**Kick-off: hubbed spur gear for 4:1 drives**

Our customers build small conveyors, indexing tables and feed drives. They need a slow wheel that they can take from stock and fit to their own shafts. We will offer a hubbed spur gear for this, about 1,200 a year in four batches.

**What it must fit**
- A steel pinion with 20 full-thickness teeth, module 1.5, 20 degree pressure angle, standard depth. Its teeth are 20 mm wide and start level with our shaft's shoulder.
- Parallel shafts at 75 mm centres, within 0.05 mm.
- A 15 mm h7 shaft with a 20 mm shoulder and a 0.4 mm corner radius.
- 30 mm along the shaft, from the shoulder to the guard, including whatever retains the gear.

**What it must do**
- Carry 20 N m steadily at 300 rpm, either way, eight hours a day, 250 days a year, for five years.
- Carry 50 N m at starts, ten times a day, each lasting less than one turn.
- Never bind in mesh, and show no more than 0.3 mm of backlash.
- Let customers open the bore to 30 mm and add a standard keyway or a set screw, with ordinary workshop tools.
- Weigh no more than 1.8 kg, because many of the shafts are overhung.
- Keep free of rust for a year on an indoor shelf. In service it runs greased, inside a guard.

**Cost and making**
- Works cost: 30 euros at most.
- The maker is a gear-cutting shop. We can spend no more than 2,000 euros on tooling for this size alone, and there is no labour for hand fitting.

**Design reasoning**

## What the pinion and shafts already decide

The centre distance fixes the tooth count: 2 × 75 / 1.5 − 20 = 80 teeth. The pitch diameter is then 120 mm, the tip diameter 123 mm and the root diameter 116.25 mm. My free choices are the face width, the hub, the body, the material and the way it is made.

The base radius is 60 × cos 20° = 56.4 mm, so the two load cases are:

| Case | Push along the line of action | What it threatens |
|---|---|---|
| Steady, 20 N m | 20 / 0.0564 = 355 N | Pitting: 300 × 60 × 8 × 250 × 5 = 180 million turns |
| Start, 50 N m | 50 / 0.0564 = 887 N | Tooth root and keyway |

The pitch line runs at π × 0.12 × 5 = 1.9 m/s, slow enough for grease and unground teeth.

## A gear the customer can still cut

Customers must bore and broach this gear with ordinary tools, which rules out a hardened body. Case-hardened steel would resist pitting far better, but it would also need finishing after heat treatment, against a 30 euro target.

Acetal plastic is easy to cut. At the start load, though, the root stress is 833 N / (15 × 1.5 × 0.43) = 86 N/mm², using the tangential force and a Lewis form factor of 0.43. That is above acetal's strength of roughly 65 N/mm².

I choose C45 steel, left soft. It yields at about 275 N/mm² in thick bar, and its flanks endure a contact pressure of about 500 N/mm².

## Face width: pitting against mass

Soft flanks make pitting the governing case. The worst point at which one pair of teeth carries the whole load has a relative radius of curvature of 3.48 mm. The pressure there is 0.418 × √(355 × 206,000 / (width × 3.48)).

| Face width | Pressure at 20 N m | Result |
|---|---|---|
| 12 mm | 553 N/mm² | Over the 500 N/mm² guide value |
| **15 mm** | **495 N/mm²** | Just under it |
| 20 mm | 428 N/mm² | About 1.95 kg with a 10 mm hub, and no axial room left for a retainer |

I take 15 mm. The 0.8 mm tip chamfers stop 0.7 mm outside the pitch circle, so the full width works at the pitch line.

## Hub and body

| Choice | Alternative | Why it loses |
|---|---|---|
| Hub on one side, 10 mm long | A 10 mm hub on each side | 35 mm wide in a 30 mm space |
| Hub 60 mm across | 40 mm | A 30 mm bore with a 3.3 mm keyway leaves 1.7 mm of wall |
| Hub and disc in one piece | Toothed disc with a welded hub | Saves about 0.8 kg of bar, but adds welding and truing |
| Solid disc | Recessed web | Extra turning to save mass that the limit doesn't ask for |

With the 60 mm hub, the largest bore and its keyway leave 30 − 15 − 3.3 = 11.7 mm of wall, enough for a set screw's thread above the key.

The hub comes tapped M5, midway along its 10 mm and through to the bore. The rim stands 31.5 mm above the hub, so a plain one would ask the customer for a drill with 54 mm of reach and a long tap. An M5 thread is no wider than the 5 mm keyway, so it leaves the keyway's sides whole.

The hub also lengthens the key. On a 15 mm shaft the start torque puts 50 / 0.0075 = 6,667 N on the keyway. A 5 × 5 mm key stands 2 mm out of the shaft, so over the 23.8 mm between the bore chamfers that is 140 N/mm². The disc's width alone would give 242 N/mm².

The hub doesn't obstruct the wider pinion. The pinion's tips stay 75 − 16.5 − 30 = 28.5 mm away from it.

## Teeth that don't bind

Each tooth is 0.1 mm thinner than half the circular pitch, so 2.26 mm at the pitch circle. That gives 0.1 mm of backlash with a full-thickness pinion. Three errors that I can put figures to reduce it:

- centres 0.05 mm too close: 0.036 mm
- tooth run-out of 0.06 mm, which I assume: 0.022 mm
- play of the H8 bore on the h7 shaft, up to 0.045 mm across: 0.016 mm

About 0.025 mm remains. With every error the other way, backlash is about 0.175 mm. Neither figure counts the tolerance on tooth thickness or the pinion's own run-out. The drawing still needs thickness limits that leave room for both, if need be with thinner teeth, as the brief allows 0.3 mm.

The pinion's tips clear the roots by 0.375 mm. The root corners have a 0.45 mm radius to spread the bending stress. It ends about 0.34 mm above the root, and the pinion's contact reaches down only to 0.79 mm above it.

## From bar to finished gear

A forging or powder-pressing die for this one size would exceed the 2,000 euro tooling limit. A module 1.5 hob serves other tooth counts too, so I turn the blank from bar and hob it.

| Piece | Material | Steps | What they ask of the shape |
|---|---|---|---|
| Gear | C45, soft | Buy 130 mm bar sawn to 27 mm; turn in two grips, drilling and tapping the hub between them; hob; tumble; blacken and oil | Stock reamer size, 45° chamfers, a hub that can be gripped |

The slug leaves 3.5 mm a side over the tips and 1 mm at each end. The first grip turns the hub and the disc's front face, with a 0.5 mm radius in the corner between them, and drills the bore to 14 mm. The hub is then drilled and tapped through to that bore. Past the unturned rim this takes a drill with 65 − 7 = 58 mm of reach, and a long tap. The second grip holds the hub and cuts the back face, rim and bore together, which also takes off the burr where the thread meets the bore. These three surfaces run true to each other, and the bore and back face locate the blank on the hobbing arbor. The hub lies 28 mm inside the root circle, so the hob runs out freely.

Tumbling removes burrs without hand work. Black oxide is about 0.001 mm thick, so the bore needs no allowance for it. Oil held in the oxide gives the rust protection.

## Fitting it to a drive

There are no bought parts and nothing to assemble at the works. The customer:

1. rebores the gear if needed and chamfers the new bore to match, then cuts the keyway in line with the tapped hole;
2. slides it on, flat face against the shoulder, where the 0.6 mm bore chamfer clears the shaft's 0.4 mm corner radius;
3. retains it with an M5 set screw, turned in with the long arm of a hex key, or in the 5 mm left beyond the hub;
4. fits the pinion, checks the backlash, greases the teeth and closes the guard.

## Check against the brief

| Target | Verdict |
|---|---|
| Pinion and 75 mm centres | Met: 80 teeth, module 1.5, 20° |
| 15 mm h7 shaft and shoulder | Met: 15 H8 bore, flat back face |
| 30 mm along the shaft | Met: 25 mm |
| 20 N m for five years | To be tested: 495 N/mm² at the worst single-pair point, with almost no margin and no load factors counted |
| 50 N m at starts | Root and keyway met: 86 and 140 N/mm² against 275. Flanks to be tested: 782 N/mm² against about 800 for short duty |
| No binding, backlash up to 0.3 mm | To be tested in a roll test: 0.025 to 0.175 mm calculated at nominal tooth thickness |
| Bore opened to 30 mm, keyway or screw | Met: soft steel, 11.7 mm of wall, and a hub already tapped M5 for the screw |
| 1.8 kg | Met: 1.51 kg |
| A year without rust | To be tested |
| 30 euros | Not costed; served by plain bar, a solid disc, and no hardening or grinding, but the tapped hole adds a step |
| 2,000 euros of tooling | Not costed; served by a standard hob, reamer, long drill and long tap, with no dies |
| No hand fitting | Met: one piece, deburred by tumbling |

## Weak spots

- **Soft flanks.** These are the price of a gear that customers can machine. At first contact, on the gear's tip edge, equal sharing between two pairs still gives about 680 N/mm² at 20 N m and 1,070 N/mm² at 50 N m. The endurance test must look for pitting there and on the pinion. The guide values of 500 and 800 N/mm² are meant for the pitch point and the worst single-pair point, so they can't settle first contact; only the test can. Nor does the 495 N/mm² count shock or uneven load across the face, and 3% more force takes it past 500. A stronger steel that customers can still cut, such as quenched and tempered 42CrMo4, must be worked out before release.
- **The 28 N m running rating.** It relies on an allowance for load sharing, which lowers the pitch-point pressure from 539 to 473 N/mm². At the worst single-pair point it gives 585 N/mm² against 500, and it includes no service factor. The 60 N m peak rating covers root strength only: the flanks would see 857 N/mm² against about 800. The ratings must come down to 20 and 50 N m at most, and even those need that test.
- **Set screw.** A screw alone isn't rated for the start torque, nor for the steady one: 20 N m puts 20 / 0.0075 = 2,667 N on it, and an M5 cup point holds roughly 2,400 N. Both need a key. Tapping the hub with long-reach tools also adds a step to the works cost.
- **Reboring.** The hub and bore are turned in different grips. The customer should set the gear true to its bore or teeth, not trust the hub.
- **Waste.** The slug weighs 2.8 kg, so nearly half of it becomes chips.

## Flanks not yet tested, gear not yet costed

The model that follows has the hole in its hub, drawn at tapping size. Its release waits until the steel, ratings and tooth-thickness limits are settled, the endurance, roll and rust tests are passed and the whole gear is costed, tapping included.

design.py (build123d, millimetres) builds the pieces and their assembly, and ends with product, the parts list, where each made piece names the folder of its shop programs. Its other words: bodies: what moves as one, the first standing still; order: each copy with the way it comes from, and how far; show: about six seconds of the product at work; stands: false if it is held, hung or bolted down; mounted: what a wall, door or bench holds; spins: how it spins; part_of: the larger machine; yearly: how many are made in a year; spec: the ratings, loads, sizes and flows of such a product.

FILE: design.py
"""Hubbed steel spur gear with a pilot bore: turned from bar, hobbed, blackened and oiled."""
from math import acos, cos, degrees, pi, radians, sin, tan

from build123d import *


# Teeth: DIN 867 basic rack, for a pinion or rack of the same module and pressure angle
MODULE = 1.5
TEETH = 80
PRESSURE_ANGLE = 20
BACKLASH = 0.1  # off the tooth's thickness
ROOT_FILLET = 0.3 * MODULE
PITCH_D = MODULE * TEETH
TIP_D = PITCH_D + 2 * MODULE
ROOT_D = PITCH_D - 2.5 * MODULE
BASE_D = PITCH_D * cos(radians(PRESSURE_ANGLE))

# Blank
FACE_WIDTH = 15
HUB_D = 60
HUB_LENGTH = 10
WIDTH = FACE_WIDTH + HUB_LENGTH
BORE_D = 15  # pilot bore, which the buyer keys or pins; through, ISO 286 H8 for an h7 shaft
TIP_CHAMFER = 0.8  # at both ends
HUB_CHAMFER = 1
HUB_FILLET = 0.5
SCREW_HOLE_D = 4.2  # tapped M5 through to the bore, for the buyer's set screw
BORE_CHAMFER = 0.6  # at both ends

MATERIAL = "steel C45"  # left soft, so that the buyer can rebore it

# Permissible torques in N m, against a 20-tooth steel pinion
PEAK_TORQUE = 60  # by root strength: starts, stalls and short duty
RUNNING_TORQUE = 28  # by pitting of the soft flanks: steady, lubricated running


def involute(d):
    """Angle by which the involute has turned from the base circle at diameter d."""
    pressure = acos(BASE_D / d)
    return degrees(tan(pressure) - pressure)


def flank_point(d):
    """Point at diameter d on the flank of a tooth gap that is centred on +X."""
    half_gap = degrees((pi * MODULE / 2 + BACKLASH) / PITCH_D)
    return Vector(d / 2, 0).rotate(Axis.Z, half_gap + involute(d) - involute(PITCH_D))


def make_gear():
    # One tooth gap: two involute flanks and a rounded root
    with BuildSketch() as gap:
        flank = [flank_point(d) for d in (ROOT_D, PITCH_D - MODULE, PITCH_D, TIP_D, TIP_D + MODULE)]
        with BuildLine():
            Spline(flank)
            CenterArc((0, 0), ROOT_D / 2, 0, Vector(1, 0).get_angle(flank[0]))
            Line(flank[-1], (flank[-1].X, 0))
            mirror(about=Plane.XZ)
        make_face()
        fillet(gap.vertices().group_by(Axis.X)[0], ROOT_FILLET)

    with BuildPart() as gear:
        # Disc and hub in one
        with BuildSketch(Plane.XZ) as section:
            with Locations((BORE_D / 2, 0)):
                Rectangle((TIP_D - BORE_D) / 2, FACE_WIDTH, align=Align.MIN)
                Rectangle((HUB_D - BORE_D) / 2, WIDTH, align=Align.MIN)
            bore, hub, rim = section.vertices().group_by(Axis.X)
            chamfer(bore, BORE_CHAMFER)
            chamfer(rim, TIP_CHAMFER)
            chamfer(hub.sort_by(Axis.Y)[-1], HUB_CHAMFER)
            fillet(hub.sort_by(Axis.Y)[0], HUB_FILLET)
        revolve(axis=Axis.Z)
        # Teeth, straight across the disc
        with BuildSketch():
            with PolarLocations(0, TEETH, start_angle=180 / TEETH):
                add(gap.sketch)
        extrude(amount=FACE_WIDTH, mode=Mode.SUBTRACT)
        # Set screw's hole, from the bore out through the middle of the hub
        with BuildSketch(Plane.XZ):
            with Locations((0, FACE_WIDTH + HUB_LENGTH / 2)):
                Circle(SCREW_HOLE_D / 2)
        extrude(amount=TIP_D / 2, mode=Mode.SUBTRACT)
    return gear.part


if __name__ == "__main__":
    assembly = Compound(children=[
        Location((0, 0, 0)) * make_gear(),  # Gear-1
    ])

product = {
    "name": "Hubbed spur gear",
    "yearly": 1200,
    "part_of": "gear drive",
    "pieces": {"Gear": {"folder": "gear", "material": MATERIAL, "finish": "blackened steel"}},
    "bodies": {"gear": ["Gear-1"]},
    "stands": False,
    "mounted": ["Gear-1"],  # by its bore, on the drive's shaft, which takes the pinion's push
    "spins": {"axis": [0, 0, 1], "at": [0, 0, 0]},  # as one with that shaft, either way; the drive's bearings are left out
    "order": [{"put": ["Gear-1"]}],
    "show": [{"move": {"spin": 360}, "seconds": 6, "steady": True}],
    "spec": {
        "size": [TIP_D, TIP_D, WIDTH],
        "grams": 1510,
        "mates": [["Gear-1", f"bore {BORE_D} H8"], ["Gear-1", f"gear module {MODULE}"]],
        # The pinion's push along the line of action, in two separate cases: running and peak
        "loads": [{"on": "Gear-1", "newtons": round(1000 * torque / (BASE_D / 2)),
                   "way": [-sin(radians(PRESSURE_ANGLE)), cos(radians(PRESSURE_ANGLE)), 0],
                   "at": [PITCH_D / 2, 0, FACE_WIDTH / 2]} for torque in (RUNNING_TORQUE, PEAK_TORQUE)],
    },
}
